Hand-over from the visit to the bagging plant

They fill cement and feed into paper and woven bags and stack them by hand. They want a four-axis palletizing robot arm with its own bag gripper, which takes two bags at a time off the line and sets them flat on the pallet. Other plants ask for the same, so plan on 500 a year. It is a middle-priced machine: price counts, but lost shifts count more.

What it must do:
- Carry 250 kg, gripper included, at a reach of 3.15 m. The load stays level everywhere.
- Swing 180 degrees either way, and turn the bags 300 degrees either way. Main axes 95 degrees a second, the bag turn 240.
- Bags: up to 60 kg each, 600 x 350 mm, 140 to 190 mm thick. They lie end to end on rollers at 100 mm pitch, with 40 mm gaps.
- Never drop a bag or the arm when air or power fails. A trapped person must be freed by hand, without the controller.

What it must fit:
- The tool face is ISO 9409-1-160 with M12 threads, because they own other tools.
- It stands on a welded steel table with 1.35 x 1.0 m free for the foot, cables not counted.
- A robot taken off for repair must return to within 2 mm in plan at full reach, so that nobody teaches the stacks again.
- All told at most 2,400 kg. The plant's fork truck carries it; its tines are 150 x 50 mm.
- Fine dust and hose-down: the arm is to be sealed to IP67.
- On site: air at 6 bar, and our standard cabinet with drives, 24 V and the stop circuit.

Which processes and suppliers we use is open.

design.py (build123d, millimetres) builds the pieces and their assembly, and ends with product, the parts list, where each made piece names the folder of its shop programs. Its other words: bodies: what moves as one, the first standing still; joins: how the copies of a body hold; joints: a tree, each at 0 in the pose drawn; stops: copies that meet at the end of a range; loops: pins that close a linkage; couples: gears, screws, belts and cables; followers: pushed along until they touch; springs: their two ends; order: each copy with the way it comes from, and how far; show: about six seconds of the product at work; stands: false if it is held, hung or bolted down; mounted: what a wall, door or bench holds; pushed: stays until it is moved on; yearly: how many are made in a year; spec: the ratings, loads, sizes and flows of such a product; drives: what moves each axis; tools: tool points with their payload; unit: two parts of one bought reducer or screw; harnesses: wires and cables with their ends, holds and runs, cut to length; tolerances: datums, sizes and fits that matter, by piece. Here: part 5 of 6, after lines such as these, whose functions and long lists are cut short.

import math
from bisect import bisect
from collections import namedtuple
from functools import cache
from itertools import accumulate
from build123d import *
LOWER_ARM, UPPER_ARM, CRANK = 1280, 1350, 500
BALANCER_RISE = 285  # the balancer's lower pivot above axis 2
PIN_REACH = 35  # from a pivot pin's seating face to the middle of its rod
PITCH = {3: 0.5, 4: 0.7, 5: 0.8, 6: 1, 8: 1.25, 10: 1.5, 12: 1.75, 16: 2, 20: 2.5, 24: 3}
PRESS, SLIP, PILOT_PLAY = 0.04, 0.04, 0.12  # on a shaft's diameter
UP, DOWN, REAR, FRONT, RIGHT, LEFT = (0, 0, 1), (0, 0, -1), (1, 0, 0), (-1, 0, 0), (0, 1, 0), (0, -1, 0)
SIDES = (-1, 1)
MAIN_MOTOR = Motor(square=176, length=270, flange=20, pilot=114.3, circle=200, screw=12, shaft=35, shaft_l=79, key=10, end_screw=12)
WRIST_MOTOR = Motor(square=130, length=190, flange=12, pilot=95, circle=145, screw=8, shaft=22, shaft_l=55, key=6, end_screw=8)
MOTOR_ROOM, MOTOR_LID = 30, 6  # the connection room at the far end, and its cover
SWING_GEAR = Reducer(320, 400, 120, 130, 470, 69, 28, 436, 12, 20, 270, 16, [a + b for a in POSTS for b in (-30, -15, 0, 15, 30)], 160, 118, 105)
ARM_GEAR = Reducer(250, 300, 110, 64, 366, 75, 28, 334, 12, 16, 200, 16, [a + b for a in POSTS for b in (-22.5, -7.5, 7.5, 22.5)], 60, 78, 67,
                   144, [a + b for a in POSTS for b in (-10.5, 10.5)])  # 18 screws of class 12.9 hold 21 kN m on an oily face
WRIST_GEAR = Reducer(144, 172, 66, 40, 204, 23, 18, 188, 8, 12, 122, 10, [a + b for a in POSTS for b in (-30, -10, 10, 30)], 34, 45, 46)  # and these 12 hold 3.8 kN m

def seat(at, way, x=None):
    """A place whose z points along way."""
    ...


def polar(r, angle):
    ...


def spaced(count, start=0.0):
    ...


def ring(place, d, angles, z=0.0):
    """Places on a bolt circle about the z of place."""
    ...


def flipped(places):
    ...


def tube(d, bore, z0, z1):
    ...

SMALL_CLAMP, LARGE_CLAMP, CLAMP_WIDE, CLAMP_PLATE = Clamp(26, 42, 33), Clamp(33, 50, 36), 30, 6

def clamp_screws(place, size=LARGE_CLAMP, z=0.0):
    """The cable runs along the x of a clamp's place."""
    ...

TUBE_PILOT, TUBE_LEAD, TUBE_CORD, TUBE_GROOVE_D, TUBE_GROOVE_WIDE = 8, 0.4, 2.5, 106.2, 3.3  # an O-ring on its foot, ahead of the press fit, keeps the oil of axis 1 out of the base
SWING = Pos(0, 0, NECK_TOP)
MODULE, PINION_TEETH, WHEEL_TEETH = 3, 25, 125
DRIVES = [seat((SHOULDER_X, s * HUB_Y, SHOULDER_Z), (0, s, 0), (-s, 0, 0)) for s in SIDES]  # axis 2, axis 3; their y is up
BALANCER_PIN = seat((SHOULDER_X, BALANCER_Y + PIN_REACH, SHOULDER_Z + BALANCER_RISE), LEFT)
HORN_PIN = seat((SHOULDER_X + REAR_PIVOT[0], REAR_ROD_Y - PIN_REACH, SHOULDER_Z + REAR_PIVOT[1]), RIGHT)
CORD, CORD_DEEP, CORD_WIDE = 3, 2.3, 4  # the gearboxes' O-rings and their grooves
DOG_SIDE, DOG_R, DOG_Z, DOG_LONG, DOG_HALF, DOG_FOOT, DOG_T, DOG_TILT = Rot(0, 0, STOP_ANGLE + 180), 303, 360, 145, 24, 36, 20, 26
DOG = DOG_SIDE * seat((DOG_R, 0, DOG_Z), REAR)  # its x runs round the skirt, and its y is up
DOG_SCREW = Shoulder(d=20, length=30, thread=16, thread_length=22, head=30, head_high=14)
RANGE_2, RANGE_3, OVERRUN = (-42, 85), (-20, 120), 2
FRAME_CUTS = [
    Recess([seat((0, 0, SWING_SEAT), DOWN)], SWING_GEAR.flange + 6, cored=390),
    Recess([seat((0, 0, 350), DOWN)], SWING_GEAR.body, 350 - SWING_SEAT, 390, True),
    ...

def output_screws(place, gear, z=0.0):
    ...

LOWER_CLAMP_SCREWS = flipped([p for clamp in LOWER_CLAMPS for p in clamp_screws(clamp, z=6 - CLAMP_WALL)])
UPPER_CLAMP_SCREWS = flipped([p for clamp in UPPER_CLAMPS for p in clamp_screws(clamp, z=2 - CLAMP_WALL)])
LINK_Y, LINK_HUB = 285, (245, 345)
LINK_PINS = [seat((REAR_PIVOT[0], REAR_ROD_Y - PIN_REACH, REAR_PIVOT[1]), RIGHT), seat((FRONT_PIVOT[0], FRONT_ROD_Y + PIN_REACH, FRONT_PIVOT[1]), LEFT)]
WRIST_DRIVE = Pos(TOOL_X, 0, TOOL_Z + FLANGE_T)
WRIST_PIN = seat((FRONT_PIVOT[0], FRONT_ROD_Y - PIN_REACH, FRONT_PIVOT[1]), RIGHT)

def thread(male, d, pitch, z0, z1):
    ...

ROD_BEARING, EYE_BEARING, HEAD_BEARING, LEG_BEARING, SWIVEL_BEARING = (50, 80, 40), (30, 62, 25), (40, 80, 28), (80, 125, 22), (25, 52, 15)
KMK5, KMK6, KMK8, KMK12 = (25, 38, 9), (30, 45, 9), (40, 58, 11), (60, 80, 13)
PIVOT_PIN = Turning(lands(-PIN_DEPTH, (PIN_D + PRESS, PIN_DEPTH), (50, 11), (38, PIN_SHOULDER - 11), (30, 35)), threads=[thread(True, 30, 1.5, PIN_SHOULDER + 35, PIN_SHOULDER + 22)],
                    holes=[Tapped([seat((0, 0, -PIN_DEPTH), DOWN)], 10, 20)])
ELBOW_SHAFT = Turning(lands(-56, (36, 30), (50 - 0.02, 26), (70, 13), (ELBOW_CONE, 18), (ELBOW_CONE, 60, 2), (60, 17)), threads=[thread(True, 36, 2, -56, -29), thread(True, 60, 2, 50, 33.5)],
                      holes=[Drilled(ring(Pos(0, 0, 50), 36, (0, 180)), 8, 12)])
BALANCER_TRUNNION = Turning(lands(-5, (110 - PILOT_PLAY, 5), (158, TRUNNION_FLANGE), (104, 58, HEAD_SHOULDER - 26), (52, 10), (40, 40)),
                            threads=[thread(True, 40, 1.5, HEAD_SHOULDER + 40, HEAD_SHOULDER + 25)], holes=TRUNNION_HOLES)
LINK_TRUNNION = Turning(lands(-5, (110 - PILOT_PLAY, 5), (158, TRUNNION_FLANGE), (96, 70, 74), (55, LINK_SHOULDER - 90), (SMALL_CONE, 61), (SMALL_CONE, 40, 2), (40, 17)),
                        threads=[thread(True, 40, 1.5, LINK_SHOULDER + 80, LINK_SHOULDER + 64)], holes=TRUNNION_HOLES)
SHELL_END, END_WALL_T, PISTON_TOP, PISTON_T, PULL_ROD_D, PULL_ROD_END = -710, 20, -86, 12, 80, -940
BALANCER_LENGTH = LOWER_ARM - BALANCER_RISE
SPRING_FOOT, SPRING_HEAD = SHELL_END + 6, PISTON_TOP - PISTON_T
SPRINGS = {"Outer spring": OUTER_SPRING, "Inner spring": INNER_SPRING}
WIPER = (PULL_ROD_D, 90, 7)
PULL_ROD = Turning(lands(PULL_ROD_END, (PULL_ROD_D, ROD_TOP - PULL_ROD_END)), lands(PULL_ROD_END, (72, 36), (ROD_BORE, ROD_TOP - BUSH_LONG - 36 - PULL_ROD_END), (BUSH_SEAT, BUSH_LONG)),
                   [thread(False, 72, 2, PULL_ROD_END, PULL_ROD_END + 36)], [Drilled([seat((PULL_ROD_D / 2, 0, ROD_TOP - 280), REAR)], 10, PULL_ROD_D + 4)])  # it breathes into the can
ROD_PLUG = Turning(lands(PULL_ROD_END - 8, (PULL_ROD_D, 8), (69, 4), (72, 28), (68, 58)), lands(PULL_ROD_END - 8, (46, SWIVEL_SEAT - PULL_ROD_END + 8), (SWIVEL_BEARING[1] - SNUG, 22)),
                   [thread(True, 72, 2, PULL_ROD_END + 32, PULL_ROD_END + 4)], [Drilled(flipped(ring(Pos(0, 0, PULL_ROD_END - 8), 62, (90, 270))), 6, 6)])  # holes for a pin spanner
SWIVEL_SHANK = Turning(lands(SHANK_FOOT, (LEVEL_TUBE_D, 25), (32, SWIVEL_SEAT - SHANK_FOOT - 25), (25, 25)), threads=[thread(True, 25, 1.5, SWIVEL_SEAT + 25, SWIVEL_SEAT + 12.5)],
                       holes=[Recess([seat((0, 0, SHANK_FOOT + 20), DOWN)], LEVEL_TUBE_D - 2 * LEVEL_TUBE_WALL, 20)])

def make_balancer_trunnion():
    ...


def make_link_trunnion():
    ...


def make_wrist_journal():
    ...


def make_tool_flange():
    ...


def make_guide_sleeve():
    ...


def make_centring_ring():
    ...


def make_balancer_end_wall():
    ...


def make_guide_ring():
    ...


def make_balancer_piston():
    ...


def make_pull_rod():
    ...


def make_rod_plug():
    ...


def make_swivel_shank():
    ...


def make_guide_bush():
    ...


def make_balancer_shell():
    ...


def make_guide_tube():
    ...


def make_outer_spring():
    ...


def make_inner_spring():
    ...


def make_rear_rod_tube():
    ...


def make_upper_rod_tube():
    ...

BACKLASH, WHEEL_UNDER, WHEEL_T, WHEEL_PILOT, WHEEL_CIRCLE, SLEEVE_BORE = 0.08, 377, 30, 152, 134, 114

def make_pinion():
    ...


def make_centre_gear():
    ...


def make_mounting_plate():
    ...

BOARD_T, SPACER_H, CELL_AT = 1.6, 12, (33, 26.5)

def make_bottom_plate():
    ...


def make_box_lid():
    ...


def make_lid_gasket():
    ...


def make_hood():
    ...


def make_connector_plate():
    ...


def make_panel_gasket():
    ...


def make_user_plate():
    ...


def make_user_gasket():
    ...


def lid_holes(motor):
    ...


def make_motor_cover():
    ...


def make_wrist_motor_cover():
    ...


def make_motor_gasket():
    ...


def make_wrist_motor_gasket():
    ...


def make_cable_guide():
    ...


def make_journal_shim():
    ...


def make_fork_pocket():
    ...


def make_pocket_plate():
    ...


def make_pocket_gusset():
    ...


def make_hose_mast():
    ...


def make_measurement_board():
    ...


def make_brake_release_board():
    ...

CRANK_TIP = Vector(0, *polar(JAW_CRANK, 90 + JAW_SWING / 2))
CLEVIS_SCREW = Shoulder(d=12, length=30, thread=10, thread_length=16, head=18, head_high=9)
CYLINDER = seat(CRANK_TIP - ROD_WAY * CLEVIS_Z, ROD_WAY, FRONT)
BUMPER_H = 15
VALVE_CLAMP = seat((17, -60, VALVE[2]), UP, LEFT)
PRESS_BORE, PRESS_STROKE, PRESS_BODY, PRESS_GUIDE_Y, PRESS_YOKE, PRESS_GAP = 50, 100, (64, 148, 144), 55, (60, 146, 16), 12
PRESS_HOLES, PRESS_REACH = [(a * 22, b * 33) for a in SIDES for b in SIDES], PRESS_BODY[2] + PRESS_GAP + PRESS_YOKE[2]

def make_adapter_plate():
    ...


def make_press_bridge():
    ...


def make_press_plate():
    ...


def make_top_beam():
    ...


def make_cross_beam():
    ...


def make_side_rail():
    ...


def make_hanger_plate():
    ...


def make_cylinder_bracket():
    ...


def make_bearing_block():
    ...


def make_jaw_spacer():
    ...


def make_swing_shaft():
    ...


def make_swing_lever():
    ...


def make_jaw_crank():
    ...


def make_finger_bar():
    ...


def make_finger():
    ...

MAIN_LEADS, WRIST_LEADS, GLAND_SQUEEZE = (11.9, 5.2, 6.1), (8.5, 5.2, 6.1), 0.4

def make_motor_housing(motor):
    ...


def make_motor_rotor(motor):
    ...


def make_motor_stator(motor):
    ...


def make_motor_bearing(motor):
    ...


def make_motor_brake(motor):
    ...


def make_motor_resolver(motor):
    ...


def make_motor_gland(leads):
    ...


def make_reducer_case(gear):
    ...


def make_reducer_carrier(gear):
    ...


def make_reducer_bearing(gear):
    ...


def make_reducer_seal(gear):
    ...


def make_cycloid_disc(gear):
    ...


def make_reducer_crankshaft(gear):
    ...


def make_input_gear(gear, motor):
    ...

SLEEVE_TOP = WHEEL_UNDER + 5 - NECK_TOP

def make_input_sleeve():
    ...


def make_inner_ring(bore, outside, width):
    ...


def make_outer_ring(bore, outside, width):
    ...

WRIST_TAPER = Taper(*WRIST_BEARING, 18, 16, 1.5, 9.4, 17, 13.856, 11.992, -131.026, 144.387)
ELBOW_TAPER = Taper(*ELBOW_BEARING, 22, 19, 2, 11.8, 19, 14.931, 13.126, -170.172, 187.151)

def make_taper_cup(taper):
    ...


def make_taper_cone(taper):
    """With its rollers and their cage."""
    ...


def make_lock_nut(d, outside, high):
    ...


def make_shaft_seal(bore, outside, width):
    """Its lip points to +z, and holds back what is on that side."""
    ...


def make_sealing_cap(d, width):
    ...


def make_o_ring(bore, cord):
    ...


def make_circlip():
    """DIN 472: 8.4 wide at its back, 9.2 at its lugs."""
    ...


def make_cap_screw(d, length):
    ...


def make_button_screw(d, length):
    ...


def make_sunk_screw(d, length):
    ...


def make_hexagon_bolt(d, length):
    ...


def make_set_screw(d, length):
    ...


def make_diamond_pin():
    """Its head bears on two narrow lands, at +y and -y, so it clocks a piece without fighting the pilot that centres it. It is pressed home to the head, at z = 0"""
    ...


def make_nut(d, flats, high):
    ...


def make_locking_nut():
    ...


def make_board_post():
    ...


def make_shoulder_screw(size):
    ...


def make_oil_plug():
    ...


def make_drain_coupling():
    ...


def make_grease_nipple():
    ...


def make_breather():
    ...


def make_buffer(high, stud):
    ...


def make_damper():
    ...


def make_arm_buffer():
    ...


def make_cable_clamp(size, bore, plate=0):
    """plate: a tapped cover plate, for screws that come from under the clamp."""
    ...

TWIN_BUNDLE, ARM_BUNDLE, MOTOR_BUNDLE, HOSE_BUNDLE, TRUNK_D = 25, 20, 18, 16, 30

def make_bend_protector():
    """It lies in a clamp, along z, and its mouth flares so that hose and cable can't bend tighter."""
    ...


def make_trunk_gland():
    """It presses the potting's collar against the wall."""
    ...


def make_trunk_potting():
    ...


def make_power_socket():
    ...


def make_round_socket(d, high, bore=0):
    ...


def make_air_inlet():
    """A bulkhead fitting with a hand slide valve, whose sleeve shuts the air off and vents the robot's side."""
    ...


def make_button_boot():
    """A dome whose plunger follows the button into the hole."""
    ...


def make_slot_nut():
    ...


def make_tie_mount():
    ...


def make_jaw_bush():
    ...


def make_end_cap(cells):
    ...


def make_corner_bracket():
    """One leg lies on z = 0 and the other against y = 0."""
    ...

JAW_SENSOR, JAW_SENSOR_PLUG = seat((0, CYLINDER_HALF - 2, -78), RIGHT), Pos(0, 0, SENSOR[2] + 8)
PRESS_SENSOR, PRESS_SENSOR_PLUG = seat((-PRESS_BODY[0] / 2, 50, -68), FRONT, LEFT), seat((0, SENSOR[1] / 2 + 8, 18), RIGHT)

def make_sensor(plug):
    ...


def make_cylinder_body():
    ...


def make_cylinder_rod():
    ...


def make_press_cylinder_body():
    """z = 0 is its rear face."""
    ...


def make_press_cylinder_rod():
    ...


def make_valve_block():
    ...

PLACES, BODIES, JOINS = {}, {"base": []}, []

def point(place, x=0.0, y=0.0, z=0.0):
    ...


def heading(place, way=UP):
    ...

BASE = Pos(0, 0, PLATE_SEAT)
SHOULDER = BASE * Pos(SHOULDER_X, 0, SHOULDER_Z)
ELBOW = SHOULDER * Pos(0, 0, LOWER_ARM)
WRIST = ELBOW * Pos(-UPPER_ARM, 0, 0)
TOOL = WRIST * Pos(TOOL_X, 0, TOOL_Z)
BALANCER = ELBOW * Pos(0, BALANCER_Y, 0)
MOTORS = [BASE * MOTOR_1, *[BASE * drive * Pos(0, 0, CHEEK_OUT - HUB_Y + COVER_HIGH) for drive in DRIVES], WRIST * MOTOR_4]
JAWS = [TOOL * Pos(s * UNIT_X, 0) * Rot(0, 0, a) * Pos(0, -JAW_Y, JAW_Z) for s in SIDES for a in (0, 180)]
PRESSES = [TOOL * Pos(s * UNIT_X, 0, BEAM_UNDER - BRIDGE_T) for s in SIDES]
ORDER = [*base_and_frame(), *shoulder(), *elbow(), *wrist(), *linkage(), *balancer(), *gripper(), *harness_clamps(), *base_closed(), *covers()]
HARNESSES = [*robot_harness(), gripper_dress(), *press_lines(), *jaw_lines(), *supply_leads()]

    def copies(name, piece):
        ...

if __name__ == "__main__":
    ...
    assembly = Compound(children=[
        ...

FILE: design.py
        *copies("Balancer trunnion", make_balancer_trunnion()),  # Balancer trunnion
        *copies("Link trunnion", make_link_trunnion()),  # Link trunnion
        *copies("Wrist journal", make_wrist_journal()),  # Wrist journal
        *copies("Journal shim", make_journal_shim()),  # Journal shim
        *copies("Tool flange", make_tool_flange()),  # Tool flange
        *copies("Centring ring", make_centring_ring()),  # Centring ring
        *copies("Balancer end wall", make_balancer_end_wall()),  # Balancer end wall
        *copies("Guide ring", make_guide_ring()),  # Guide ring
        *copies("Balancer piston", make_balancer_piston()),  # Balancer piston
        *copies("Pull rod", make_pull_rod()),  # Pull rod
        *copies("Rod plug", make_rod_plug()),  # Rod plug
        *copies("Swivel shank", make_swivel_shank()),  # Swivel shank
        *copies("Guide bush", make_guide_bush()),  # Guide bush
        *copies("Balancer shell", make_balancer_shell()),  # Balancer shell
        *copies("Guide tube", make_guide_tube()),  # Guide tube
        *copies("Outer spring", make_outer_spring()),  # Outer spring
        *copies("Inner spring", make_inner_spring()),  # Inner spring
        *copies("Rear rod tube", make_rear_rod_tube()),  # Rear rod tube
        *copies("Upper rod tube", make_upper_rod_tube()),  # Upper rod tube
        *copies("Pinion", make_pinion()),  # Pinion
        *copies("Centre gear", make_centre_gear()),  # Centre gear
        *copies("Mounting plate", make_mounting_plate()),  # Mounting plate
        *copies("Guide sleeve", make_guide_sleeve()),  # Guide sleeve
        *copies("Bottom plate", make_bottom_plate()),  # Bottom plate
        *copies("Hood", make_hood()),  # Hood
        *copies("Connector plate", make_connector_plate()),  # Connector plate
        *copies("User plate", make_user_plate()),  # User plate
        *copies("Motor cover", make_motor_cover()),  # Motor cover
        *copies("Wrist motor cover", make_wrist_motor_cover()),  # Wrist motor cover
        *copies("Cable guide", make_cable_guide()),  # Cable guide
        *copies("Box lid", make_box_lid()),  # Box lid
        *copies("Lid gasket", make_lid_gasket()),  # Lid gasket
        *copies("Panel gasket", make_panel_gasket()),  # Panel gasket
        *copies("User gasket", make_user_gasket()),  # User gasket
        *copies("Motor gasket", make_motor_gasket()),  # Motor gasket
        *copies("Wrist motor gasket", make_wrist_motor_gasket()),  # Wrist motor gasket
        *copies("Fork pocket", make_fork_pocket()),  # Fork pocket
        *copies("Pocket plate", make_pocket_plate()),  # Pocket plate
        *copies("Pocket gusset", make_pocket_gusset()),  # Pocket gusset
        *copies("Hose mast", make_hose_mast()),  # Hose mast
        *copies("Measurement board", make_measurement_board()),  # Measurement board
        *copies("Brake release board", make_brake_release_board()),  # Brake release board
        *copies("Adapter plate", make_adapter_plate()),  # Adapter plate
        *copies("Top beam", make_top_beam()),  # Top beam
        *copies("Cross beam", make_cross_beam()),  # Cross beam
        *copies("Side rail", make_side_rail()),  # Side rail
        *copies("Hanger plate", make_hanger_plate()),  # Hanger plate
        *copies("Cylinder bracket", make_cylinder_bracket()),  # Cylinder bracket
        *copies("Bearing block", make_bearing_block()),  # Bearing block
        *copies("Swing shaft", make_swing_shaft()),  # Swing shaft
        *copies("Jaw spacer", make_jaw_spacer()),  # Jaw spacer
        *copies("Swing lever", make_swing_lever()),  # Swing lever
        *copies("Jaw crank", make_jaw_crank()),  # Jaw crank
        *copies("Finger bar", make_finger_bar()),  # Finger bar
        *copies("Finger", make_finger()),  # Finger
        *copies("Press bridge", make_press_bridge()),  # Press bridge
        *copies("Press plate", make_press_plate()),  # Press plate
        *copies("Motor housing", make_motor_housing(MAIN_MOTOR)),  # Motor housing
        *copies("Motor stator", make_motor_stator(MAIN_MOTOR)),  # Motor stator
        *copies("Motor rotor", make_motor_rotor(MAIN_MOTOR)),  # Motor rotor
        *copies("Motor brake", make_motor_brake(MAIN_MOTOR)),  # Motor brake
        *copies("Motor resolver", make_motor_resolver(MAIN_MOTOR)),  # Motor resolver
        *copies("Motor bearing", make_motor_bearing(MAIN_MOTOR)),  # Motor bearing
        *copies("Wrist motor housing", make_motor_housing(WRIST_MOTOR)),  # Wrist motor housing
        *copies("Wrist motor stator", make_motor_stator(WRIST_MOTOR)),  # Wrist motor stator
        *copies("Wrist motor rotor", make_motor_rotor(WRIST_MOTOR)),  # Wrist motor rotor
        *copies("Wrist motor brake", make_motor_brake(WRIST_MOTOR)),  # Wrist motor brake
        *copies("Wrist motor resolver", make_motor_resolver(WRIST_MOTOR)),  # Wrist motor resolver
        *copies("Wrist motor bearing", make_motor_bearing(WRIST_MOTOR)),  # Wrist motor bearing
        *copies("Swing reducer case", make_reducer_case(SWING_GEAR)),  # Swing reducer case
        *copies("Swing reducer carrier", make_reducer_carrier(SWING_GEAR)),  # Swing reducer carrier
        *copies("Swing reducer shaft seal", make_reducer_seal(SWING_GEAR)),  # Swing reducer shaft seal
        *copies("Swing reducer main bearing", make_reducer_bearing(SWING_GEAR)),  # Swing reducer main bearing
        *copies("Swing reducer cycloid disc", make_cycloid_disc(SWING_GEAR)),  # Swing reducer cycloid disc
        *copies("Swing reducer crankshaft", make_reducer_crankshaft(SWING_GEAR)),  # Swing reducer crankshaft
        *copies("Arm reducer case", make_reducer_case(ARM_GEAR)),  # Arm reducer case
        *copies("Arm reducer carrier", make_reducer_carrier(ARM_GEAR)),  # Arm reducer carrier
        *copies("Arm reducer shaft seal", make_reducer_seal(ARM_GEAR)),  # Arm reducer shaft seal
        *copies("Arm reducer main bearing", make_reducer_bearing(ARM_GEAR)),  # Arm reducer main bearing
        *copies("Arm reducer cycloid disc", make_cycloid_disc(ARM_GEAR)),  # Arm reducer cycloid disc
        *copies("Arm reducer crankshaft", make_reducer_crankshaft(ARM_GEAR)),  # Arm reducer crankshaft
        *copies("Wrist reducer case", make_reducer_case(WRIST_GEAR)),  # Wrist reducer case
        *copies("Wrist reducer carrier", make_reducer_carrier(WRIST_GEAR)),  # Wrist reducer carrier
        *copies("Wrist reducer shaft seal", make_reducer_seal(WRIST_GEAR)),  # Wrist reducer shaft seal
        *copies("Wrist reducer main bearing", make_reducer_bearing(WRIST_GEAR)),  # Wrist reducer main bearing
        *copies("Wrist reducer cycloid disc", make_cycloid_disc(WRIST_GEAR)),  # Wrist reducer cycloid disc
        *copies("Wrist reducer crankshaft", make_reducer_crankshaft(WRIST_GEAR)),  # Wrist reducer crankshaft
        *copies("Swing reducer input sleeve", make_input_sleeve()),  # Swing reducer input sleeve
        *copies("Arm reducer input gear", make_input_gear(ARM_GEAR, MAIN_MOTOR)),  # Arm reducer input gear
        *copies("Wrist reducer input gear", make_input_gear(WRIST_GEAR, WRIST_MOTOR)),  # Wrist reducer input gear
        *copies("Rod bearing inner ring", make_inner_ring(*ROD_BEARING)),  # Rod bearing inner ring
        *copies("Rod bearing outer ring", make_outer_ring(*ROD_BEARING)),  # Rod bearing outer ring
        *copies("Eye bearing inner ring", make_inner_ring(*EYE_BEARING)),  # Eye bearing inner ring
        *copies("Eye bearing outer ring", make_outer_ring(*EYE_BEARING)),  # Eye bearing outer ring
        *copies("Head bearing inner ring", make_inner_ring(*HEAD_BEARING)),  # Head bearing inner ring
        *copies("Head bearing outer ring", make_outer_ring(*HEAD_BEARING)),  # Head bearing outer ring
        *copies("Crank bearing inner ring", make_inner_ring(*LEG_BEARING)),  # Crank bearing inner ring
        *copies("Crank bearing outer ring", make_outer_ring(*LEG_BEARING)),  # Crank bearing outer ring
        *copies("Swivel bearing inner ring", make_inner_ring(*SWIVEL_BEARING)),  # Swivel bearing inner ring
        *copies("Swivel bearing outer ring", make_outer_ring(*SWIVEL_BEARING)),  # Swivel bearing outer ring
        *copies("Elbow bearing inner ring", make_taper_cone(ELBOW_TAPER)),  # Elbow bearing inner ring
        *copies("Elbow bearing outer ring", make_taper_cup(ELBOW_TAPER)),  # Elbow bearing outer ring
        *copies("Taper bearing inner ring", make_taper_cone(WRIST_TAPER)),  # Taper bearing inner ring
        *copies("Taper bearing outer ring", make_taper_cup(WRIST_TAPER)),  # Taper bearing outer ring
        *copies("Swivel lock nut", make_lock_nut(*KMK5)),  # Swivel lock nut
        *copies("Pivot lock nut", make_lock_nut(*KMK6)),  # Pivot lock nut
        *copies("Trunnion lock nut", make_lock_nut(*KMK8)),  # Trunnion lock nut
        *copies("Elbow lock nut", make_lock_nut(*KMK12)),  # Elbow lock nut
        *copies("Tube seal", make_shaft_seal(110, 130, 12)),  # Tube seal
        *copies("Elbow seal", make_shaft_seal(70, 95, 8)),  # Elbow seal
        *copies("Link seal", make_shaft_seal(55, 80, 8)),  # Link seal
        *copies("Wrist seal", make_shaft_seal(50 - SLIP, 80, 8)),  # Wrist seal
        *copies("Rod wiper", make_shaft_seal(*WIPER)),  # Rod wiper
        *copies("Grease nipple", make_grease_nipple()),  # Grease nipple
        *copies("Breather", make_breather()),  # Breather
        *copies("Eye cap", make_sealing_cap(62, 7)),  # Eye cap
        *copies("Hub cap", make_sealing_cap(80, 8)),  # Hub cap
        *copies("Motor O-ring", make_o_ring(110, 2.5)),  # Motor O-ring
        *copies("Wrist motor O-ring", make_o_ring(91, 2.5)),  # Wrist motor O-ring
        *copies("Swing case O-ring", make_o_ring(395, CORD)),  # Swing case O-ring
        *copies("Arm case O-ring", make_o_ring(295, CORD)),  # Arm case O-ring
        *copies("Wrist case O-ring", make_o_ring(167, CORD)),  # Wrist case O-ring
        *copies("Output O-ring", make_o_ring(227, CORD)),  # Output O-ring
        *copies("Cover O-ring", make_o_ring(373, CORD)),  # Cover O-ring
        *copies("Tube O-ring", make_o_ring(106, TUBE_CORD)),  # Tube O-ring
        *copies("Flush plug", make_set_screw(20, 10)),  # Flush plug
        *copies("Grease plug", make_set_screw(10, 8)),  # Grease plug
        *copies("Board post", make_board_post()),  # Board post
        *copies("Socket washer", tube(9, 4.3, 0, 0.8)),  # Socket washer
        *copies("Spacer washer", tube(7, 3.2, 0, 0.5)),  # Spacer washer
        *copies("Earth lock washer", tube(11, 6.4, 0, 0.7)),  # Earth lock washer
        *copies("Earth nut", make_nut(6, 10, 5.2)),  # Earth nut
        *copies("Motor gland", make_motor_gland(MAIN_LEADS)),  # Motor gland
        *copies("Wrist motor gland", make_motor_gland(WRIST_LEADS)),  # Wrist motor gland
        *copies("Guide circlip", make_circlip()),  # Guide circlip
        *copies("Oil plug", make_oil_plug()),  # Oil plug
        *copies("Drain coupling", make_drain_coupling()),  # Drain coupling
        *copies("Damper", make_damper()),  # Damper
        *copies("Jaw bumper", make_buffer(BUMPER_H, 14)),  # Jaw bumper
        *copies("Arm buffer", make_arm_buffer()),  # Arm buffer
        *copies("Trunk gland", make_trunk_gland()),  # Trunk gland
        *copies("Trunk potting", make_trunk_potting()),  # Trunk potting
        *copies("Twin clamp", make_cable_clamp(LARGE_CLAMP, TWIN_BUNDLE)),  # Twin clamp
        *copies("Motor clamp", make_cable_clamp(SMALL_CLAMP, MOTOR_BUNDLE)),  # Motor clamp
        *copies("Deck clamp", make_cable_clamp(LARGE_CLAMP, ARM_BUNDLE)),  # Deck clamp
        *copies("Cable clamp", make_cable_clamp(SMALL_CLAMP, HOSE_BUNDLE)),  # Cable clamp
        *copies("Hose clamp", make_cable_clamp(LARGE_CLAMP, TWIN_BUNDLE)),  # Hose clamp
        *copies("Bend protector", make_bend_protector()),  # Bend protector
        *copies("Arm clamp", make_cable_clamp(LARGE_CLAMP, ARM_BUNDLE, CLAMP_PLATE)),  # Arm clamp
        *copies("Power socket", make_power_socket()),  # Power socket
        *copies("Signal socket", make_round_socket(23, 24)),  # Signal socket
        *copies("Air bulkhead", make_air_inlet()),  # Air bulkhead
        *copies("Button boot", make_button_boot()),  # Button boot
        *copies("Board spacer", make_nut(3, 5.5, SPACER_H)),  # Board spacer
        *copies("Slot nut", make_slot_nut()),  # Slot nut
        *copies("Tie mount", make_tie_mount()),  # Tie mount
        *copies("Beam cap", make_end_cap(2)),  # Beam cap
        *copies("Rail cap", make_end_cap(3)),  # Rail cap
        *copies("Corner bracket", make_corner_bracket()),  # Corner bracket
        *copies("Jaw bush", make_jaw_bush()),  # Jaw bush
        *copies("Cylinder body", make_cylinder_body()),  # Cylinder body
        *copies("Cylinder rod", make_cylinder_rod()),  # Cylinder rod
        *copies("Press cylinder body", make_press_cylinder_body()),  # Press cylinder body
        *copies("Press cylinder rod", make_press_cylinder_rod()),  # Press cylinder rod
        *copies("Jaw sensor", make_sensor(JAW_SENSOR_PLUG)),  # Jaw sensor
        *copies("Press sensor", make_sensor(PRESS_SENSOR_PLUG)),  # Press sensor
        *copies("Valve block", make_valve_block()),  # Valve block
        *copies("Reducer case screw", make_cap_screw(12, 50)),  # Reducer case screw
        *copies("Swing output screw", make_cap_screw(16, 60)),  # Swing output screw
        *copies("Arm output screw", make_cap_screw(16, 140)),  # Arm output screw
        *copies("Wrist case screw", make_cap_screw(8, 35)),  # Wrist case screw
        *copies("Flange screw", make_cap_screw(10, 35)),  # Flange screw
        *copies("Centre gear screw", make_cap_screw(8, 40)),  # Centre gear screw
        *copies("Gear cover screw", make_cap_screw(10, 30)),  # Gear cover screw
        *copies("Motor screw", make_cap_screw(12, 35)),  # Motor screw
        *copies("Wrist motor screw", make_cap_screw(8, 20)),  # Wrist motor screw
        *copies("Motor shaft screw, thread lock", make_cap_screw(12, 35)),  # Motor shaft screw, thread lock
        *copies("Wrist motor shaft screw, thread lock", make_cap_screw(8, 30)),  # Wrist motor shaft screw, thread lock
        *copies("Trunnion screw", make_cap_screw(10, 35)),  # Trunnion screw
        *copies("Mast screw", make_cap_screw(10, 25)),  # Mast screw
        *copies("Guide screw, thread lock", make_cap_screw(6, 30)),  # Guide screw, thread lock
        *copies("Clamp screw", make_cap_screw(6, 50)),  # Clamp screw
        *copies("Small clamp screw", make_cap_screw(6, 45)),  # Small clamp screw
        *copies("Gland screw", make_cap_screw(6, 30)),  # Gland screw
        *copies("Pin screw, thread lock", make_cap_screw(10, 25)),  # Pin screw, thread lock
        *copies("Arm clamp screw", make_cap_screw(6, 70)),  # Arm clamp screw
        *copies("Plate screw", make_cap_screw(6, 16)),  # Plate screw
        *copies("Socket screw", make_cap_screw(4, 10)),  # Socket screw
        *copies("Spacer screw", make_cap_screw(3, 8)),  # Spacer screw
        *copies("Board screw", make_cap_screw(3, 6)),  # Board screw
        *copies("Pocket screw", make_cap_screw(16, 45)),  # Pocket screw
        *copies("Tool screw", make_cap_screw(12, 35)),  # Tool screw
        *copies("Gripper screw, thread lock", make_cap_screw(8, 16)),  # Gripper screw, thread lock
        *copies("Block screw", make_cap_screw(8, 90)),  # Block screw
        *copies("Hanger screw", make_cap_screw(8, 20)),  # Hanger screw
        *copies("Press screw", make_cap_screw(8, 25)),  # Press screw
        *copies("Adapter screw", make_cap_screw(8, 20)),  # Adapter screw
        *copies("Shaft cap screw, thread lock", make_sunk_screw(12, 30)),  # Shaft cap screw, thread lock
        *copies("Beam screw", make_cap_screw(8, 70)),  # Beam screw
        *copies("Corner screw", make_cap_screw(8, 12)),  # Corner screw
        *copies("Motor cover screw", make_button_screw(4, 16)),  # Motor cover screw
        *copies("Journal screw", make_button_screw(6, 20)),  # Journal screw
        *copies("Hood screw", make_button_screw(8, 16)),  # Hood screw
        *copies("Bar screw", make_button_screw(8, 30)),  # Bar screw
        *copies("Finger screw", make_button_screw(8, 25)),  # Finger screw
        *copies("Press plate screw", make_button_screw(8, 16)),  # Press plate screw
        *copies("Rail screw", make_button_screw(8, 50)),  # Rail screw
        *copies("Anchor bolt", make_hexagon_bolt(24, 140)),  # Anchor bolt
        *copies("Earth stud", make_set_screw(6, 20)),  # Earth stud
        *copies("Shaft lock screw", make_set_screw(10, 25)),  # Shaft lock screw
        *copies("Anchor washer", tube(44, 25, 0, 4)),  # Anchor washer
        *copies("Profile washer", tube(16, 8.4, 0, 1.6)),  # Profile washer
        *copies("Motor shaft washer", tube(44, 13, 0, 9)),  # Motor shaft washer
        *copies("Wrist motor shaft washer", tube(30, 8.4, 0, 6)),  # Wrist motor shaft washer
        *copies("Lever washer", tube(30, 8.4, 0, 2)),  # Lever washer
        *copies("Hood washer", tube(45, 8.4, 0, 3)),  # Hood washer
        *copies("Guide washer", tube(18, 6.4, 0, 1.6)),  # Guide washer
        *copies("Tool dowel", tube(12, 0, 0, 24)),  # Tool dowel
        *copies("Output dowel", make_diamond_pin()),  # Output dowel
        *copies("Clevis screw", make_shoulder_screw(CLEVIS_SCREW)),  # Clevis screw
        *copies("Dog screw, thread lock", make_shoulder_screw(DOG_SCREW)),  # Dog screw, thread lock

        *copies("Clevis nut", make_locking_nut()),  # Clevis nut
    ])

IRON, ALLOY, S355, S235, DC01 = "ductile iron", "alloy steel 42CrMo4", "structural steel S355", "mild steel S235", "steel DC01"
ALUMINIUM, ACETAL, HARD, NBR = "aluminium 6061-T6", "acetal (POM)", "bearing steel 100Cr6", "rubber NBR"
WHITE, BLACK = "#e6e5e2 paint", "#16181c paint"
SERVO = "AC servo motor 5.5 kW 400 V (11 kW at 25 % duty), wound for 3000 rpm, 35 N m at 17 A, peak 88 N m, with resolver, PTC thermistors and 24 V brake 48 N m"
WRIST_SERVO = "AC servo motor 1.8 kW 400 V (3.6 kW at 25 % duty), wound for 3600 rpm, 8.4 N m at 5 A, peak 23 N m, with resolver, PTC thermistors and 24 V brake 10 N m"
SWING_REDUCER = "hollow cycloidal reducer size 500, 37 to 1, 4900 N m, with angular contact main bearings"
ARM_REDUCER = "cycloidal reducer size 500, 185 to 1, 5000 N m, with angular contact main bearings"
WRIST_REDUCER = "cycloidal reducer size 60, 81 to 1, 600 N m, with angular contact main bearings and a central drain M20x1.5"
AIR_CYLINDER = "round air cylinder 63 x 80, front trunnion, rod clevis, pilot check valves with guarded hand vents, magnetic piston with position sensor, 1870 N at 6 bar"
GUIDED_CYLINDER = "guided air cylinder 50 x 100, two guide rods, pilot check valves with guarded hand vents, magnetic piston with position sensor, 1178 N at 6 bar"
HOSE_CLAMP = "hose clamp DIN 3015-1 group 3 with bend protector insert, 16"


def made(folder, material, finish, turning=None):
    return {"folder": folder, "material": material, "finish": finish, **({"threads": turning.threads} if turning else {})}


def unit(name, material, finish, grams, threads=()):
    return {"bought": name, "material": material, "finish": finish, "grams": grams, **({"threads": threads} if threads else {})}


def tapped(places, d, depth):
    return [{"male": False, "d": d, "pitch": PITCH[d], "from": point(p), "to": point(p, z=-depth)} for p in places]


PIECES = {
    "Base": made("base", IRON, WHITE),
    "Frame": made("frame", IRON, WHITE),
    "Gear cover": made("gear_cover", IRON, WHITE),
    "Lower arm": made("lower_arm", IRON, WHITE),
    "Crank": made("crank", IRON, WHITE),
    "Parallel rod": made("parallel_rod", IRON, WHITE),
    "Upper arm": made("upper_arm", IRON, WHITE),
    "Levelling link": made("levelling_link", IRON, WHITE),
    "Wrist housing": made("wrist_housing", IRON, WHITE),
    "Rod eye": made("rod_eye", "cast steel", WHITE),
    "Balancer head": made("balancer_head", "cast steel", WHITE),
    "Cable tube": made("cable_tube", S355, "blackened steel"),
    "Stop pin": made("stop_pin", ALLOY, WHITE),
    "Stop dog": made("stop_dog", ALLOY, WHITE),
    "Pivot pin": made("pivot_pin", ALLOY, WHITE, PIVOT_PIN),
    "Rod shaft": made("rod_shaft", ALLOY, "zinc steel"),
    "Shaft cap": made("shaft_cap", S355, WHITE),
    "Thrust washer": made("thrust_washer", S355, "zinc steel"),
    "Elbow shaft": made("elbow_shaft", ALLOY, "blackened steel", ELBOW_SHAFT),
    "Balancer trunnion": made("balancer_trunnion", ALLOY, WHITE, BALANCER_TRUNNION),
    "Link trunnion": made("link_trunnion", ALLOY, WHITE, LINK_TRUNNION),
    "Wrist journal": made("wrist_journal", ALLOY, WHITE),
    "Journal shim": made("journal_shim", DC01, "zinc steel"),
    "Tool flange": made("tool_flange", ALLOY, "blackened steel"),
    "Centring ring": made("centring_ring", ALUMINIUM, "aluminium"),
    "Balancer end wall": made("balancer_end_wall", S355, WHITE),
    "Guide ring": made("guide_ring", ACETAL, "black plastic"),
    "Balancer piston": made("balancer_piston", S355, "blackened steel"),
    "Pull rod": made("pull_rod", S355, WHITE, PULL_ROD),
    "Rod plug": made("rod_plug", ALLOY, WHITE, ROD_PLUG),
    "Swivel shank": made("swivel_shank", S355, "blackened steel", SWIVEL_SHANK),
    "Guide bush": made("guide_bush", "phosphor bronze", "bronze"),
    "Balancer shell": made("balancer_shell", S355, WHITE),
    "Guide tube": made("guide_tube", S355, "blackened steel"),
    "Outer spring": made("outer_spring", "spring steel", "blackened steel"),
    "Inner spring": made("inner_spring", "spring steel", "blackened steel"),
    "Rear rod tube": made("rear_rod_tube", S355, WHITE),
    "Upper rod tube": made("upper_rod_tube", S355, WHITE),
    "Pinion": made("pinion", "case-hardening steel 16MnCr5", "steel"),
    "Centre gear": made("centre_gear", ALLOY, "steel"),
    "Mounting plate": made("mounting_plate", S235, "#c9cbc2 paint"),
    "Guide sleeve": made("guide_sleeve", ALLOY, "blackened steel"),
    "Bottom plate": made("bottom_plate", DC01, WHITE),
    "Hood": made("hood", DC01, WHITE),
    "Connector plate": made("connector_plate", S235, "#39423d paint"),
    "User plate": made("user_plate", S235, "zinc steel"),
    "Motor cover": made("motor_cover", ALUMINIUM, WHITE),
    "Wrist motor cover": made("wrist_motor_cover", ALUMINIUM, WHITE),
    "Cable guide": made("cable_guide", ACETAL, "white plastic"),
    "Box lid": made("box_lid", DC01, WHITE),
    "Lid gasket": made("lid_gasket", "foam", "black rubber"),
    "Panel gasket": made("panel_gasket", "foam", "black rubber"),
    "User gasket": made("user_gasket", NBR, "black rubber"),
    "Motor gasket": made("motor_gasket", NBR, "black rubber"),
    "Wrist motor gasket": made("wrist_motor_gasket", NBR, "black rubber"),
    "Fork pocket": made("fork_pocket", S355, BLACK),
    "Pocket plate": made("pocket_plate", S355, BLACK),
    "Pocket gusset": made("pocket_gusset", S355, BLACK),
    "Hose mast": made("hose_mast", S235, BLACK),
    "Measurement board": made("measurement_board", "FR4", "green"),
    "Brake release board": made("brake_release_board", "FR4", "green"),
    "Adapter plate": made("adapter_plate", ALUMINIUM, "aluminium"),
    "Top beam": made("top_beam", "aluminium 6063-T6", "anodised aluminium"),
    "Cross beam": made("cross_beam", "aluminium 6063-T6", "anodised aluminium"),
    "Side rail": made("side_rail", "aluminium 6063-T6", "anodised aluminium"),
    "Hanger plate": made("hanger_plate", ALUMINIUM, "aluminium"),
    "Cylinder bracket": made("cylinder_bracket", DC01, "zinc steel"),
    "Bearing block": made("bearing_block", ALUMINIUM, "aluminium"),
    "Swing shaft": made("swing_shaft", S355, "zinc steel"),
    "Jaw spacer": made("jaw_spacer", ALUMINIUM, "aluminium"),
    "Swing lever": made("swing_lever", S355, "#d23440 paint"),
    "Jaw crank": made("jaw_crank", S355, "zinc steel"),
    "Finger bar": made("finger_bar", ALUMINIUM, "anodised aluminium"),
    "Finger": made("finger", S355, BLACK),
    "Press bridge": made("press_bridge", ALUMINIUM, "aluminium"),
    "Press plate": made("press_plate", "aluminium 5052-H32", "aluminium"),
    "Motor housing": unit(SERVO, "aluminium", WHITE, 8500, tapped([Pos(*p, MAIN_MOTOR.length - MOTOR_LID) for p in lid_holes(MAIN_MOTOR)], 4, 12)),
    "Motor stator": unit(SERVO, "electrical steel", "copper", 9500),
    "Motor rotor": unit(SERVO, "steel", "steel", 7200, tapped([seat((0, 0, -MAIN_MOTOR.shaft_l), DOWN)], MAIN_MOTOR.end_screw, 28)),
    "Motor brake": unit(SERVO, "steel", "blackened steel", 2200),
    "Motor resolver": unit(SERVO, "steel", "zinc steel", 250),
    "Motor bearing": unit(SERVO, HARD, "steel", 210),
    "Wrist motor housing": unit(WRIST_SERVO, "aluminium", WHITE, 3200, tapped([Pos(*p, WRIST_MOTOR.length - MOTOR_LID) for p in lid_holes(WRIST_MOTOR)], 4, 12)),
    "Wrist motor stator": unit(WRIST_SERVO, "electrical steel", "copper", 2500),
    "Wrist motor rotor": unit(WRIST_SERVO, "steel", "steel", 2300, tapped([seat((0, 0, -WRIST_MOTOR.shaft_l), DOWN)], WRIST_MOTOR.end_screw, 28)),
    "Wrist motor brake": unit(WRIST_SERVO, "steel", "blackened steel", 700),
    "Wrist motor resolver": unit(WRIST_SERVO, "steel", "zinc steel", 180),
    "Wrist motor bearing": unit(WRIST_SERVO, HARD, "steel", 160),
    "Swing reducer case": unit(SWING_REDUCER, "steel", WHITE, 32000),
    "Swing reducer carrier": unit(SWING_REDUCER, "steel", "steel", 39000, tapped(flipped(output_screws(Pos(), SWING_GEAR)), SWING_GEAR.out_screw, 1.9 * SWING_GEAR.out_screw)),
    "Swing reducer shaft seal": unit(SWING_REDUCER, NBR, "black rubber", 300),
    "Swing reducer main bearing": unit(SWING_REDUCER, HARD, "chrome", 3000),
    "Swing reducer cycloid disc": unit(SWING_REDUCER, HARD, "blackened steel", 7000),
    "Swing reducer crankshaft": unit(SWING_REDUCER, HARD, "steel", 1500),
    "Arm reducer case": unit(ARM_REDUCER, "steel", "steel", 17000),
    "Arm reducer carrier": unit(ARM_REDUCER, "steel", "steel", 21000),
    "Arm reducer shaft seal": unit(ARM_REDUCER, NBR, "black rubber", 120),
    "Arm reducer main bearing": unit(ARM_REDUCER, HARD, "chrome", 1300),
    "Arm reducer cycloid disc": unit(ARM_REDUCER, HARD, "blackened steel", 4500),
    "Arm reducer crankshaft": unit(ARM_REDUCER, HARD, "steel", 1400),
    "Wrist reducer case": unit(WRIST_REDUCER, "steel", "steel", 3200),
    "Wrist reducer carrier": unit(WRIST_REDUCER, "steel", "steel", 4700, tapped(flipped(output_screws(Pos(), WRIST_GEAR)), WRIST_GEAR.out_screw, 1.9 * WRIST_GEAR.out_screw)
                                  + [thread(False, 20, 1.5, 0, 0.2 * WRIST_GEAR.length)]),
    "Wrist reducer shaft seal": unit(WRIST_REDUCER, NBR, "black rubber", 25),
    "Wrist reducer main bearing": unit(WRIST_REDUCER, HARD, "chrome", 260),
    "Wrist reducer cycloid disc": unit(WRIST_REDUCER, HARD, "blackened steel", 1000),
    "Wrist reducer crankshaft": unit(WRIST_REDUCER, HARD, "steel", 260),
    "Swing reducer input sleeve": unit(SWING_REDUCER, HARD, "steel", 3700, tapped(ring(Pos(0, 0, SLEEVE_TOP), WHEEL_CIRCLE, spaced(8)), 8, 19)),
    "Arm reducer input gear": unit(ARM_REDUCER, HARD, "steel", 800),
    "Wrist reducer input gear": unit(WRIST_REDUCER, HARD, "steel", 200),
    "Rod bearing inner ring": unit("sealed cylindrical roller bearing NNF 5010, 50 x 80 x 40", HARD, "steel", 456),
    "Rod bearing outer ring": unit("sealed cylindrical roller bearing NNF 5010, 50 x 80 x 40", HARD, "steel", 304),
    "Eye bearing inner ring": unit("sealed spherical roller bearing 22206, 30 x 62 x 25", HARD, "steel", 204),
    "Eye bearing outer ring": unit("sealed spherical roller bearing 22206, 30 x 62 x 25", HARD, "steel", 136),
    "Head bearing inner ring": unit("sealed spherical roller bearing 22208, 40 x 80 x 28", HARD, "steel", 342),
    "Head bearing outer ring": unit("sealed spherical roller bearing 22208, 40 x 80 x 28", HARD, "steel", 228),
    "Crank bearing inner ring": unit("ball bearing 6016-2RS C4, 80 x 125 x 22", HARD, "steel", 516),
    "Crank bearing outer ring": unit("ball bearing 6016-2RS C4, 80 x 125 x 22", HARD, "steel", 344),
    "Swivel bearing inner ring": unit("sealed angular contact ball bearing 7205 B-2RS, 25 x 52 x 15", HARD, "steel", 78),
    "Swivel bearing outer ring": unit("sealed angular contact ball bearing 7205 B-2RS, 25 x 52 x 15", HARD, "steel", 52),
    "Elbow bearing inner ring": unit("taper roller bearing 30212, 60 x 110 x 23.75", HARD, "ground steel", 590),
    "Elbow bearing outer ring": unit("taper roller bearing 30212, 60 x 110 x 23.75", HARD, "ground steel", 290),
    "Taper bearing inner ring": unit("taper roller bearing 30208, 40 x 80 x 19.75", HARD, "ground steel", 281),
    "Taper bearing outer ring": unit("taper roller bearing 30208, 40 x 80 x 19.75", HARD, "ground steel", 139),
    "Swivel lock nut": unit("self-locking bearing nut KMK 5 with locking insert, M25x1.5", "steel", "steel", 32, [thread(False, 25, 1.5, 0, KMK5[2])]),
    "Pivot lock nut": unit("self-locking bearing nut KMK 6 with locking insert, M30x1.5", "steel", "steel", 55, [thread(False, 30, 1.5, 0, KMK6[2])]),
    "Trunnion lock nut": unit("self-locking bearing nut KMK 8 with locking insert, M40x1.5", "steel", "steel", 105, [thread(False, 40, 1.5, 0, KMK8[2])]),
    "Elbow lock nut": unit("self-locking bearing nut KMK 12 with locking insert, M60x2", "steel", "steel", 205, [thread(False, 60, 2, 0, KMK12[2])]),
    "Tube seal": unit("radial shaft seal 110 x 130 x 12", NBR, "black rubber", 70),
    "Elbow seal": unit("radial shaft seal 70 x 95 x 8", NBR, "black rubber", 45),
    "Link seal": unit("radial shaft seal 55 x 80 x 8", NBR, "black rubber", 35),
    "Wrist seal": unit("radial shaft seal 50 x 80 x 8", NBR, "black rubber", 38),
    "Rod wiper": unit("rod wiper seal 80 x 90 x 7, metal cased", NBR, "black rubber", 25),
    "Grease nipple": unit("grease nipple M10x1, DIN 71412 A, straight", "zinc steel", "zinc steel", 6.1, [thread(True, 10, 1, 0, -5.5)]),
    "Breather": unit("breather plug M16x1.5 with sintered bronze filter", "brass", "brass", 18, [thread(True, 16, 1.5, 0, -9)]),
    "Eye cap": unit("sealing cap 62 x 7", NBR, WHITE, 30),
    "Hub cap": unit("sealing cap 80 x 8", NBR, WHITE, 50),
    "Motor O-ring": {"bought": "ORING 110x2.5"},
    "Wrist motor O-ring": {"bought": "ORING 91x2.5"},
    "Swing case O-ring": {"bought": "ORING 395x3"},
    "Arm case O-ring": {"bought": "ORING 295x3"},
    "Wrist case O-ring": {"bought": "ORING 167x3"},
    "Output O-ring": {"bought": "ORING 227x3"},
    "Cover O-ring": {"bought": "ORING 373x3"},
    "Tube O-ring": {"bought": "ORING 106x2.5"},
    "Flush plug": unit("screw plug DIN 906 M20x1.5, with sealant on its taper thread", "steel", "zinc steel", 20, [thread(True, 20, 1.5, 0, -10)]),
    "Grease plug": unit("screw plug DIN 906 M10x1, with sealant on its taper thread", "steel", WHITE, 4, [thread(True, 10, 1, 0, -8)]),
    "Board post": unit("hexagon standoff M3 x 12, male and female", "brass", "nickel", 3, [thread(True, 3, 0.5, 0, -6), thread(False, 3, 0.5, SPACER_H, SPACER_H - 7)]),
    "Socket washer": {"bought": "NYLON M4"},
    "Spacer washer": {"bought": "NYLON M3"},
    "Earth lock washer": unit("serrated lock washer DIN 6798 A 6.4", "spring steel", "zinc steel", 0.4),
    "Earth nut": {"bought": "ISO4032 M6"},
    "Motor gland": unit("split cable entry grommet, three holes, for cables 11.9, 5.2 and 6.1", NBR, WHITE, 28),
    "Wrist motor gland": unit("split cable entry grommet, three holes, for cables 8.5, 5.2 and 6.1", NBR, WHITE, 28),
    "Guide circlip": {**unit("internal circlip DIN 472 100 x 3", "spring steel", "blackened steel", 43), "flexible": True},
    "Oil plug": unit("screw plug DIN908 M20x1.5 with sealing ring", "steel", "zinc steel", 40, [thread(True, 20, 1.5, 0, -14)]),
    "Drain coupling": unit("oil drain coupling M20x1.5 with dust cap", "steel", "blackened steel", 160, [thread(True, 20, 1.5, 0, -14)]),
    "Damper": unit("polyurethane block buffer 60 x 50 x 50, 95 Shore A, on a steel plate", "rubber", "black rubber", 280),
    "Jaw bumper": unit("rubber buffer 40 x 15, stud M8", "rubber", "black rubber", 40, [thread(True, 8, 1.25, 0, -14)]),
    "Arm buffer": unit("polyurethane block buffer 58 x 58 x 25, 95 Shore A, on a steel plate", "rubber", "black rubber", 200),
    "Trunk gland": unit("split cable entry flange for a bung 46", "PA6", "black plastic", 140),
    "Trunk potting": unit("polyurethane potting resin, 60 Shore A", "rubber", "black rubber", 55),
    "Twin clamp": unit("cable clamp DIN 3015-1 group 3, 25", "PP", "black plastic", 30),
    "Motor clamp": unit("cable clamp DIN 3015-1 group 2, 18", "PP", "black plastic", 24),
    "Deck clamp": unit("cable clamp DIN 3015-1 group 3, 20", "PP", "black plastic", 32),
    "Cable clamp": unit("cable clamp DIN 3015-1 group 2, 16", "PP", "white plastic", 25),
    "Hose clamp": unit(HOSE_CLAMP, "PP", "white plastic", 30),
    "Bend protector": unit(HOSE_CLAMP, "PA6", "white plastic", 27),
    "Arm clamp": unit("cable clamp DIN 3015-1 group 3, 20, with tapped cover plate", "aluminium", "aluminium", 130, tapped(clamp_screws(Pos(), z=LARGE_CLAMP.high + CLAMP_PLATE), 6, CLAMP_PLATE)),
    "Power socket": unit("heavy-duty modular bulkhead socket 16 B with flange gasket, 9 poles 690 V 40 A, 8 poles 400 V 16 A, leading PE contact with earth bar", "aluminium", "dark grey paint", 340),
    "Signal socket": unit("M23 panel socket with O-ring, 12 poles", "brass", "nickel", 60, [thread(True, 20, 1.5, 0, -20)]),
    "Air bulkhead": unit("push-in bulkhead fitting 10, M20x1.5 with O-ring, with 3/2 hand slide valve", "brass", "nickel", 130, [thread(True, 20, 1.5, 0, -20)]),
    "Button boot": unit("sealing boot for a push button, hole 8", "silicone", "black rubber", 1),
    "Board spacer": unit("hexagon standoff M3 x 12", "brass", "nickel", 2, [thread(False, 3, 0.5, 0, SPACER_H)]),
    "Slot nut": unit("T-slot nut for profile 30, slot 8, M8", "steel", "zinc steel", 10, [thread(False, 8, 1.25, 0, -6)]),
    "Tie mount": unit("cable tie block for profile 30, slot 8", "PA6", "black plastic", 2),
    "Beam cap": unit("profile end cap 30 x 60", "PA6", "black plastic", 8),
    "Rail cap": unit("profile end cap 30 x 90", "PA6", "dark grey plastic", 12),
    "Corner bracket": unit("die-cast corner bracket 30 x 60 for profile", "aluminium", "aluminium", 60),
    "Jaw bush": unit("flanged plain bush 25 x 28 x 21.5, flange 35, plastic", ACETAL, "dark grey plastic", 5),
    "Cylinder body": unit(AIR_CYLINDER, "aluminium", "anodised aluminium", 1150),
    "Cylinder rod": unit(AIR_CYLINDER, "steel", "chrome", 800),
    "Press cylinder body": unit(GUIDED_CYLINDER, "aluminium", "anodised aluminium", 2700, tapped([Pos(*p) for p in PRESS_HOLES], 8, 16)),
    "Press cylinder rod": unit(GUIDED_CYLINDER, "steel", "chrome", 2700, tapped(flipped([Pos(*p, -PRESS_REACH) for p in PRESS_HOLES]), 8, PRESS_YOKE[2])),
    "Jaw sensor": unit(AIR_CYLINDER, "PA6", "black plastic", 35),
    "Press sensor": unit(GUIDED_CYLINDER, "PA6", "black plastic", 35),
    "Valve block": unit("valve block, three 5/2 solenoid valves 24 V 3 W, with CANopen node, six M8 sensor inputs, inlet non-return valve, pressure switch, silencers and push-in fittings",
                        "aluminium", "aluminium", 1300, tapped(clamp_screws(VALVE_CLAMP), 6, 17)),
    "Reducer case screw": {"bought": "ISO4762 M12x50 12.9"},
    "Swing output screw": {"bought": "ISO4762 M16x60 12.9"},
    "Arm output screw": {"bought": "ISO4762 M16x140 12.9"},
    "Wrist case screw": {"bought": "ISO4762 M8x35 12.9"},
    "Flange screw": {"bought": "ISO4762 M10x35 12.9"},
    "Centre gear screw": {"bought": "ISO4762 M8x40"},
    "Gear cover screw": {"bought": "ISO4762 M10x30", "finish": WHITE},
    "Motor screw": {"bought": "ISO4762 M12x35", "finish": WHITE},
    "Wrist motor screw": {"bought": "ISO4762 M8x20", "finish": WHITE},
    "Motor shaft screw, thread lock": {"bought": "ISO4762 M12x35"},
    "Wrist motor shaft screw, thread lock": {"bought": "ISO4762 M8x30"},
    "Trunnion screw": {"bought": "ISO4762 M10x35", "finish": WHITE},
    "Mast screw": {"bought": "ISO4762 M10x25"},
    "Guide screw, thread lock": {"bought": "ISO4762 M6x30"},
    "Clamp screw": {"bought": "ISO4762 M6x50"},
    "Small clamp screw": {"bought": "ISO4762 M6x45"},
    "Gland screw": {"bought": "ISO4762 M6x30"},
    "Pin screw, thread lock": {"bought": "ISO4762 M10x25"},
    "Arm clamp screw": {"bought": "ISO4762 M6x70"},
    "Plate screw": {"bought": "ISO4762 M6x16"},
    "Socket screw": {"bought": "ISO4762 M4x10"},
    "Spacer screw": {"bought": "ISO4762 M3x8"},
    "Board screw": {"bought": "ISO4762 M3x6"},
    "Pocket screw": {"bought": "ISO4762 M16x45"},
    "Tool screw": {"bought": "ISO4762 M12x35"},
    "Gripper screw, thread lock": {"bought": "ISO4762 M8x16"},
    "Block screw": {"bought": "ISO4762 M8x90"},
    "Hanger screw": {"bought": "ISO4762 M8x20"},
    "Press screw": {"bought": "ISO4762 M8x25"},
    "Adapter screw": {"bought": "ISO4762 M8x20"},
    "Shaft cap screw, thread lock": {"bought": "ISO10642 M12x30", "finish": WHITE},
    "Beam screw": {"bought": "ISO4762 M8x70"},
    "Corner screw": {"bought": "ISO4762 M8x12"},
    "Motor cover screw": {"bought": "ISO7380 M4x16", "finish": WHITE},
    "Journal screw": {"bought": "ISO7380 M6x20", "finish": WHITE},
    "Hood screw": {"bought": "ISO7380 M8x16", "finish": WHITE},
    "Bar screw": {"bought": "ISO7380 M8x30"},
    "Finger screw": {"bought": "ISO7380 M8x25"},
    "Press plate screw": {"bought": "ISO7380 M8x16"},
    "Rail screw": {"bought": "ISO7380 M8x50"},
    "Anchor bolt": {"bought": "ISO4017 M24x140", "finish": "blackened steel"},
    "Earth stud": {"bought": "ISO4026 M6x20"},
    "Shaft lock screw": {"bought": "ISO4026 M10x25"},
    "Anchor washer": {"bought": "ISO7089 M24", "finish": "blackened steel"},
    "Profile washer": {"bought": "ISO7089 M8"},
    "Motor shaft washer": unit("shaft end washer 13 x 44 x 9", "steel", "zinc steel", 98),
    "Wrist motor shaft washer": unit("shaft end washer 8.4 x 30 x 6", "steel", "zinc steel", 30),
    "Lever washer": unit("large washer 8.4 x 30 x 2", "steel", "zinc steel", 10),
    "Hood washer": unit("large washer 8.4 x 45 x 3", "steel", WHITE, 36),
    "Guide washer": unit("large washer ISO 7093 6.4 x 18 x 1.6", "steel", "zinc steel", 3),
    "Tool dowel": {"bought": "ISO2338 12x24"},
    "Output dowel": unit("diamond locating pin, hardened and ground, head 11.98 x 12, shank 10 s6 x 12", "steel", "steel", 13),
    "Clevis screw": unit("shoulder screw ISO 7379 12 x 30, M10", "steel", "blackened steel", 50, [thread(True, 10, 1.5, -30, -46)]),
    "Dog screw, thread lock": unit("shoulder screw ISO 7379 20 x 30, M16", "steel", "blackened steel", 175, [thread(True, 16, 2, -30, -52)]),
    "Clevis nut": {"bought": "ISO7040 M10"},
}


def hinge(name, on, moves, at, axis=LEFT, **more):
    return {"name": name, "type": "hinge", "on": on, "moves": moves, "at": at, "axis": list(axis), **more}


def loop(a, b, at, axis=LEFT):
    return {"between": [a, b], "at": at, "axis": list(axis)}


ARM_RATIO, SWING_RATIO, WRIST_RATIO = 185, 37, 81
BALANCER_STROKE = math.dist((0, BALANCER_RISE), polar(LOWER_ARM, 90 - RANGE_2[1])) - BALANCER_LENGTH
JAW_STROKE = 78
JAW_NUMBERS = list(enumerate(JAWS, 1))
OPEN, SHUT = ({f"jaw {k} stroke": stroke for k, _ in JAW_NUMBERS} for stroke in (JAW_STROKE, 0))
PRESSED, LIFTED = ({f"press {k}": stroke for k in (1, 2)} for stroke in (70, 0))

product = {
    "name": "Four-axis palletizing robot arm with bag gripper",
    "yearly": 500,
    "pieces": PIECES,
    "bodies": BODIES,
    "joins": JOINS,
    "joints": [
        hinge("axis 1", "base", "frame", point(BASE * SWING, z=SWING_GEAR.length / 2), UP, range=[-180, 180]),
        hinge("axis 2", "frame", "lower arm", point(BASE * DRIVES[0]), range=list(RANGE_2), after={"axis 3": 20}),
        hinge("axis 3", "frame", "crank", point(BASE * DRIVES[1]), range=list(RANGE_3), after={"axis 2": 50}),
        hinge("elbow", "lower arm", "upper arm", point(ELBOW)),
        hinge("wrist pivot", "upper arm", "wrist", point(WRIST)),
        hinge("axis 4", "wrist", "flange", point(WRIST * WRIST_DRIVE), UP, range=[-300, 300]),
        hinge("parallel rod", "crank", "parallel rod", point(SHOULDER, CRANK)),
        hinge("link", "lower arm", "link", point(ELBOW, y=LINK_Y)),
        hinge("rear rod", "frame", "rear rod", point(BASE * HORN_PIN, z=PIN_REACH)),
        hinge("upper rod", "link", "upper rod", point(ELBOW * LINK_PINS[1], z=PIN_REACH)),
        hinge("balancer", "lower arm", "balancer", point(BALANCER)),
        {"name": "balancer rod", "type": "slide", "on": "balancer", "moves": "balancer rod", "at": point(BALANCER, z=SHELL_END), "axis": DOWN, "range": [0, math.ceil(BALANCER_STROKE)]},
        hinge("centre gear", "frame", "centre gear", point(BASE, z=WHEEL_UNDER), UP),
        hinge("stop dog", "frame", "stop dog", point(BASE * DOG, z=DOG_T / 2), heading(DOG), range=[-DOG_TILT, DOG_TILT], holds_by="load"),
        *[hinge(f"rotor {k}", "wrist" if k == 4 else "frame", f"rotor {k}", point(place), heading(place)) for k, place in enumerate(MOTORS, 1)],
        *[hinge(f"jaw {k}", "flange", f"jaw {k}", point(at), heading(at, FRONT)) for k, at in JAW_NUMBERS],
        *[hinge(f"cylinder {k}", "flange", f"cylinder {k}", point(at * CYLINDER), heading(at, FRONT)) for k, at in JAW_NUMBERS],
        *[{"name": f"jaw {k} stroke", "type": "slide", "on": f"cylinder {k}", "moves": f"piston {k}", "at": point(at * CYLINDER), "axis": heading(at * CYLINDER), "range": [0, JAW_STROKE]}
          for k, at in JAW_NUMBERS],
        *[{"name": f"press {k}", "type": "slide", "on": "flange", "moves": f"press {k}", "at": point(at), "axis": DOWN, "range": [0, PRESS_STROKE]} for k, at in enumerate(PRESSES, 1)]],
    "followers": [{"joint": "stop dog", "between": ["Stop dog-1", "Stop pin-1"], "pushed": True}],
    "stops": [{"joint": "stop dog", "at": s * DOG_TILT, "between": ["Stop dog-1", "Frame-1"]} for s in SIDES],
    "loops": [
        loop("parallel rod", "upper arm", point(ELBOW, CRANK)),
        loop("rear rod", "link", point(ELBOW * LINK_PINS[0], z=PIN_REACH)),
        loop("upper rod", "wrist", point(WRIST * WRIST_PIN, z=PIN_REACH)),
        loop("balancer rod", "frame", point(BASE * BALANCER_PIN, z=PIN_REACH)),
        *[loop(f"piston {k}", f"jaw {k}", point(at, *CRANK_TIP), heading(at, FRONT)) for k, at in JAW_NUMBERS]],
    "couples": [
        {"follows": "centre gear", "drive": "axis 1", "ratio": -SWING_RATIO, "between": ["Swing reducer input sleeve-1", "Swing reducer carrier-1"], "unit": True},
        {"follows": "rotor 1", "drive": "centre gear", "ratio": -WHEEL_TEETH / PINION_TEETH, "between": ["Pinion-1", "Centre gear-1"]},
        {"follows": "rotor 2", "drive": "axis 2", "ratio": ARM_RATIO, "between": ["Arm reducer input gear-1", "Arm reducer crankshaft-1"], "unit": True},
        {"follows": "rotor 3", "drive": "axis 3", "ratio": -ARM_RATIO, "between": ["Arm reducer input gear-2", "Arm reducer crankshaft-4"], "unit": True},
        {"follows": "rotor 4", "drive": "axis 4", "ratio": WRIST_RATIO, "between": ["Wrist reducer input gear-1", "Wrist reducer crankshaft-1"], "unit": True}],
    "springs": [{"copy": f"{piece}-1", "from": ["balancer", point(BALANCER, z=SPRING_FOOT + spring.step)], "to": ["balancer rod", point(BALANCER, z=SPRING_HEAD - spring.step)]}
                for piece, spring in SPRINGS.items()],
    "drives": [  # gripper and bags, 250 kg, ask with the arm's weight 4.8 kN m of axis 3, and with the balancer's help 4.6 kN m of axis 2
        {"joint": "axis 1", "by": ["Motor stator-3", "Motor rotor-3"], "rated": 4900, "peak": 12000, "speed": 95, "brake": True},
        {"joint": "axis 2", "by": ["Motor stator-1", "Motor rotor-1"], "rated": 5000, "peak": 12500, "speed": 95, "brake": True},
        {"joint": "axis 3", "by": ["Motor stator-2", "Motor rotor-2"], "rated": 5000, "peak": 12500, "speed": 95, "brake": True},
        {"joint": "axis 4", "by": ["Wrist motor stator-1", "Wrist motor rotor-1"], "rated": 570, "peak": 1500, "speed": 240, "brake": True},
        *[{"joint": f"jaw {k} stroke", "by": [f"Cylinder body-{k}", f"Cylinder rod-{k}"], "rated": 1400, "peak": 1680, "speed": 160} for k, _ in JAW_NUMBERS],
        *[{"joint": f"press {k}", "by": [f"Press cylinder body-{k}", f"Press cylinder rod-{k}"], "rated": 820, "peak": 990, "speed": 300} for k in (1, 2)]],
    "tools": [{"on": "Tool flange-1", "at": point(TOOL), "payload_kg": 250}],
    "harnesses": HARNESSES,
    "order": ORDER,
    "show": [
        {"move": {"axis 2": 30, "axis 3": 50, **OPEN}, "seconds": 1.2},
        {"move": SHUT, "seconds": 0.5},
        {"move": PRESSED, "seconds": 0.3},
        {"move": {"axis 2": -10, "axis 3": 5}, "seconds": 1},
        {"move": {"axis 1": 95, "axis 4": -95}, "seconds": 1.3},
        {"move": {"axis 2": 56, "axis 3": 36}, "seconds": 1},
        {"move": {**OPEN, **LIFTED}, "seconds": 0.5},
        {"move": {"axis 1": 0, "axis 2": 0, "axis 3": 0, "axis 4": 0, **SHUT}, "seconds": 1.4}],
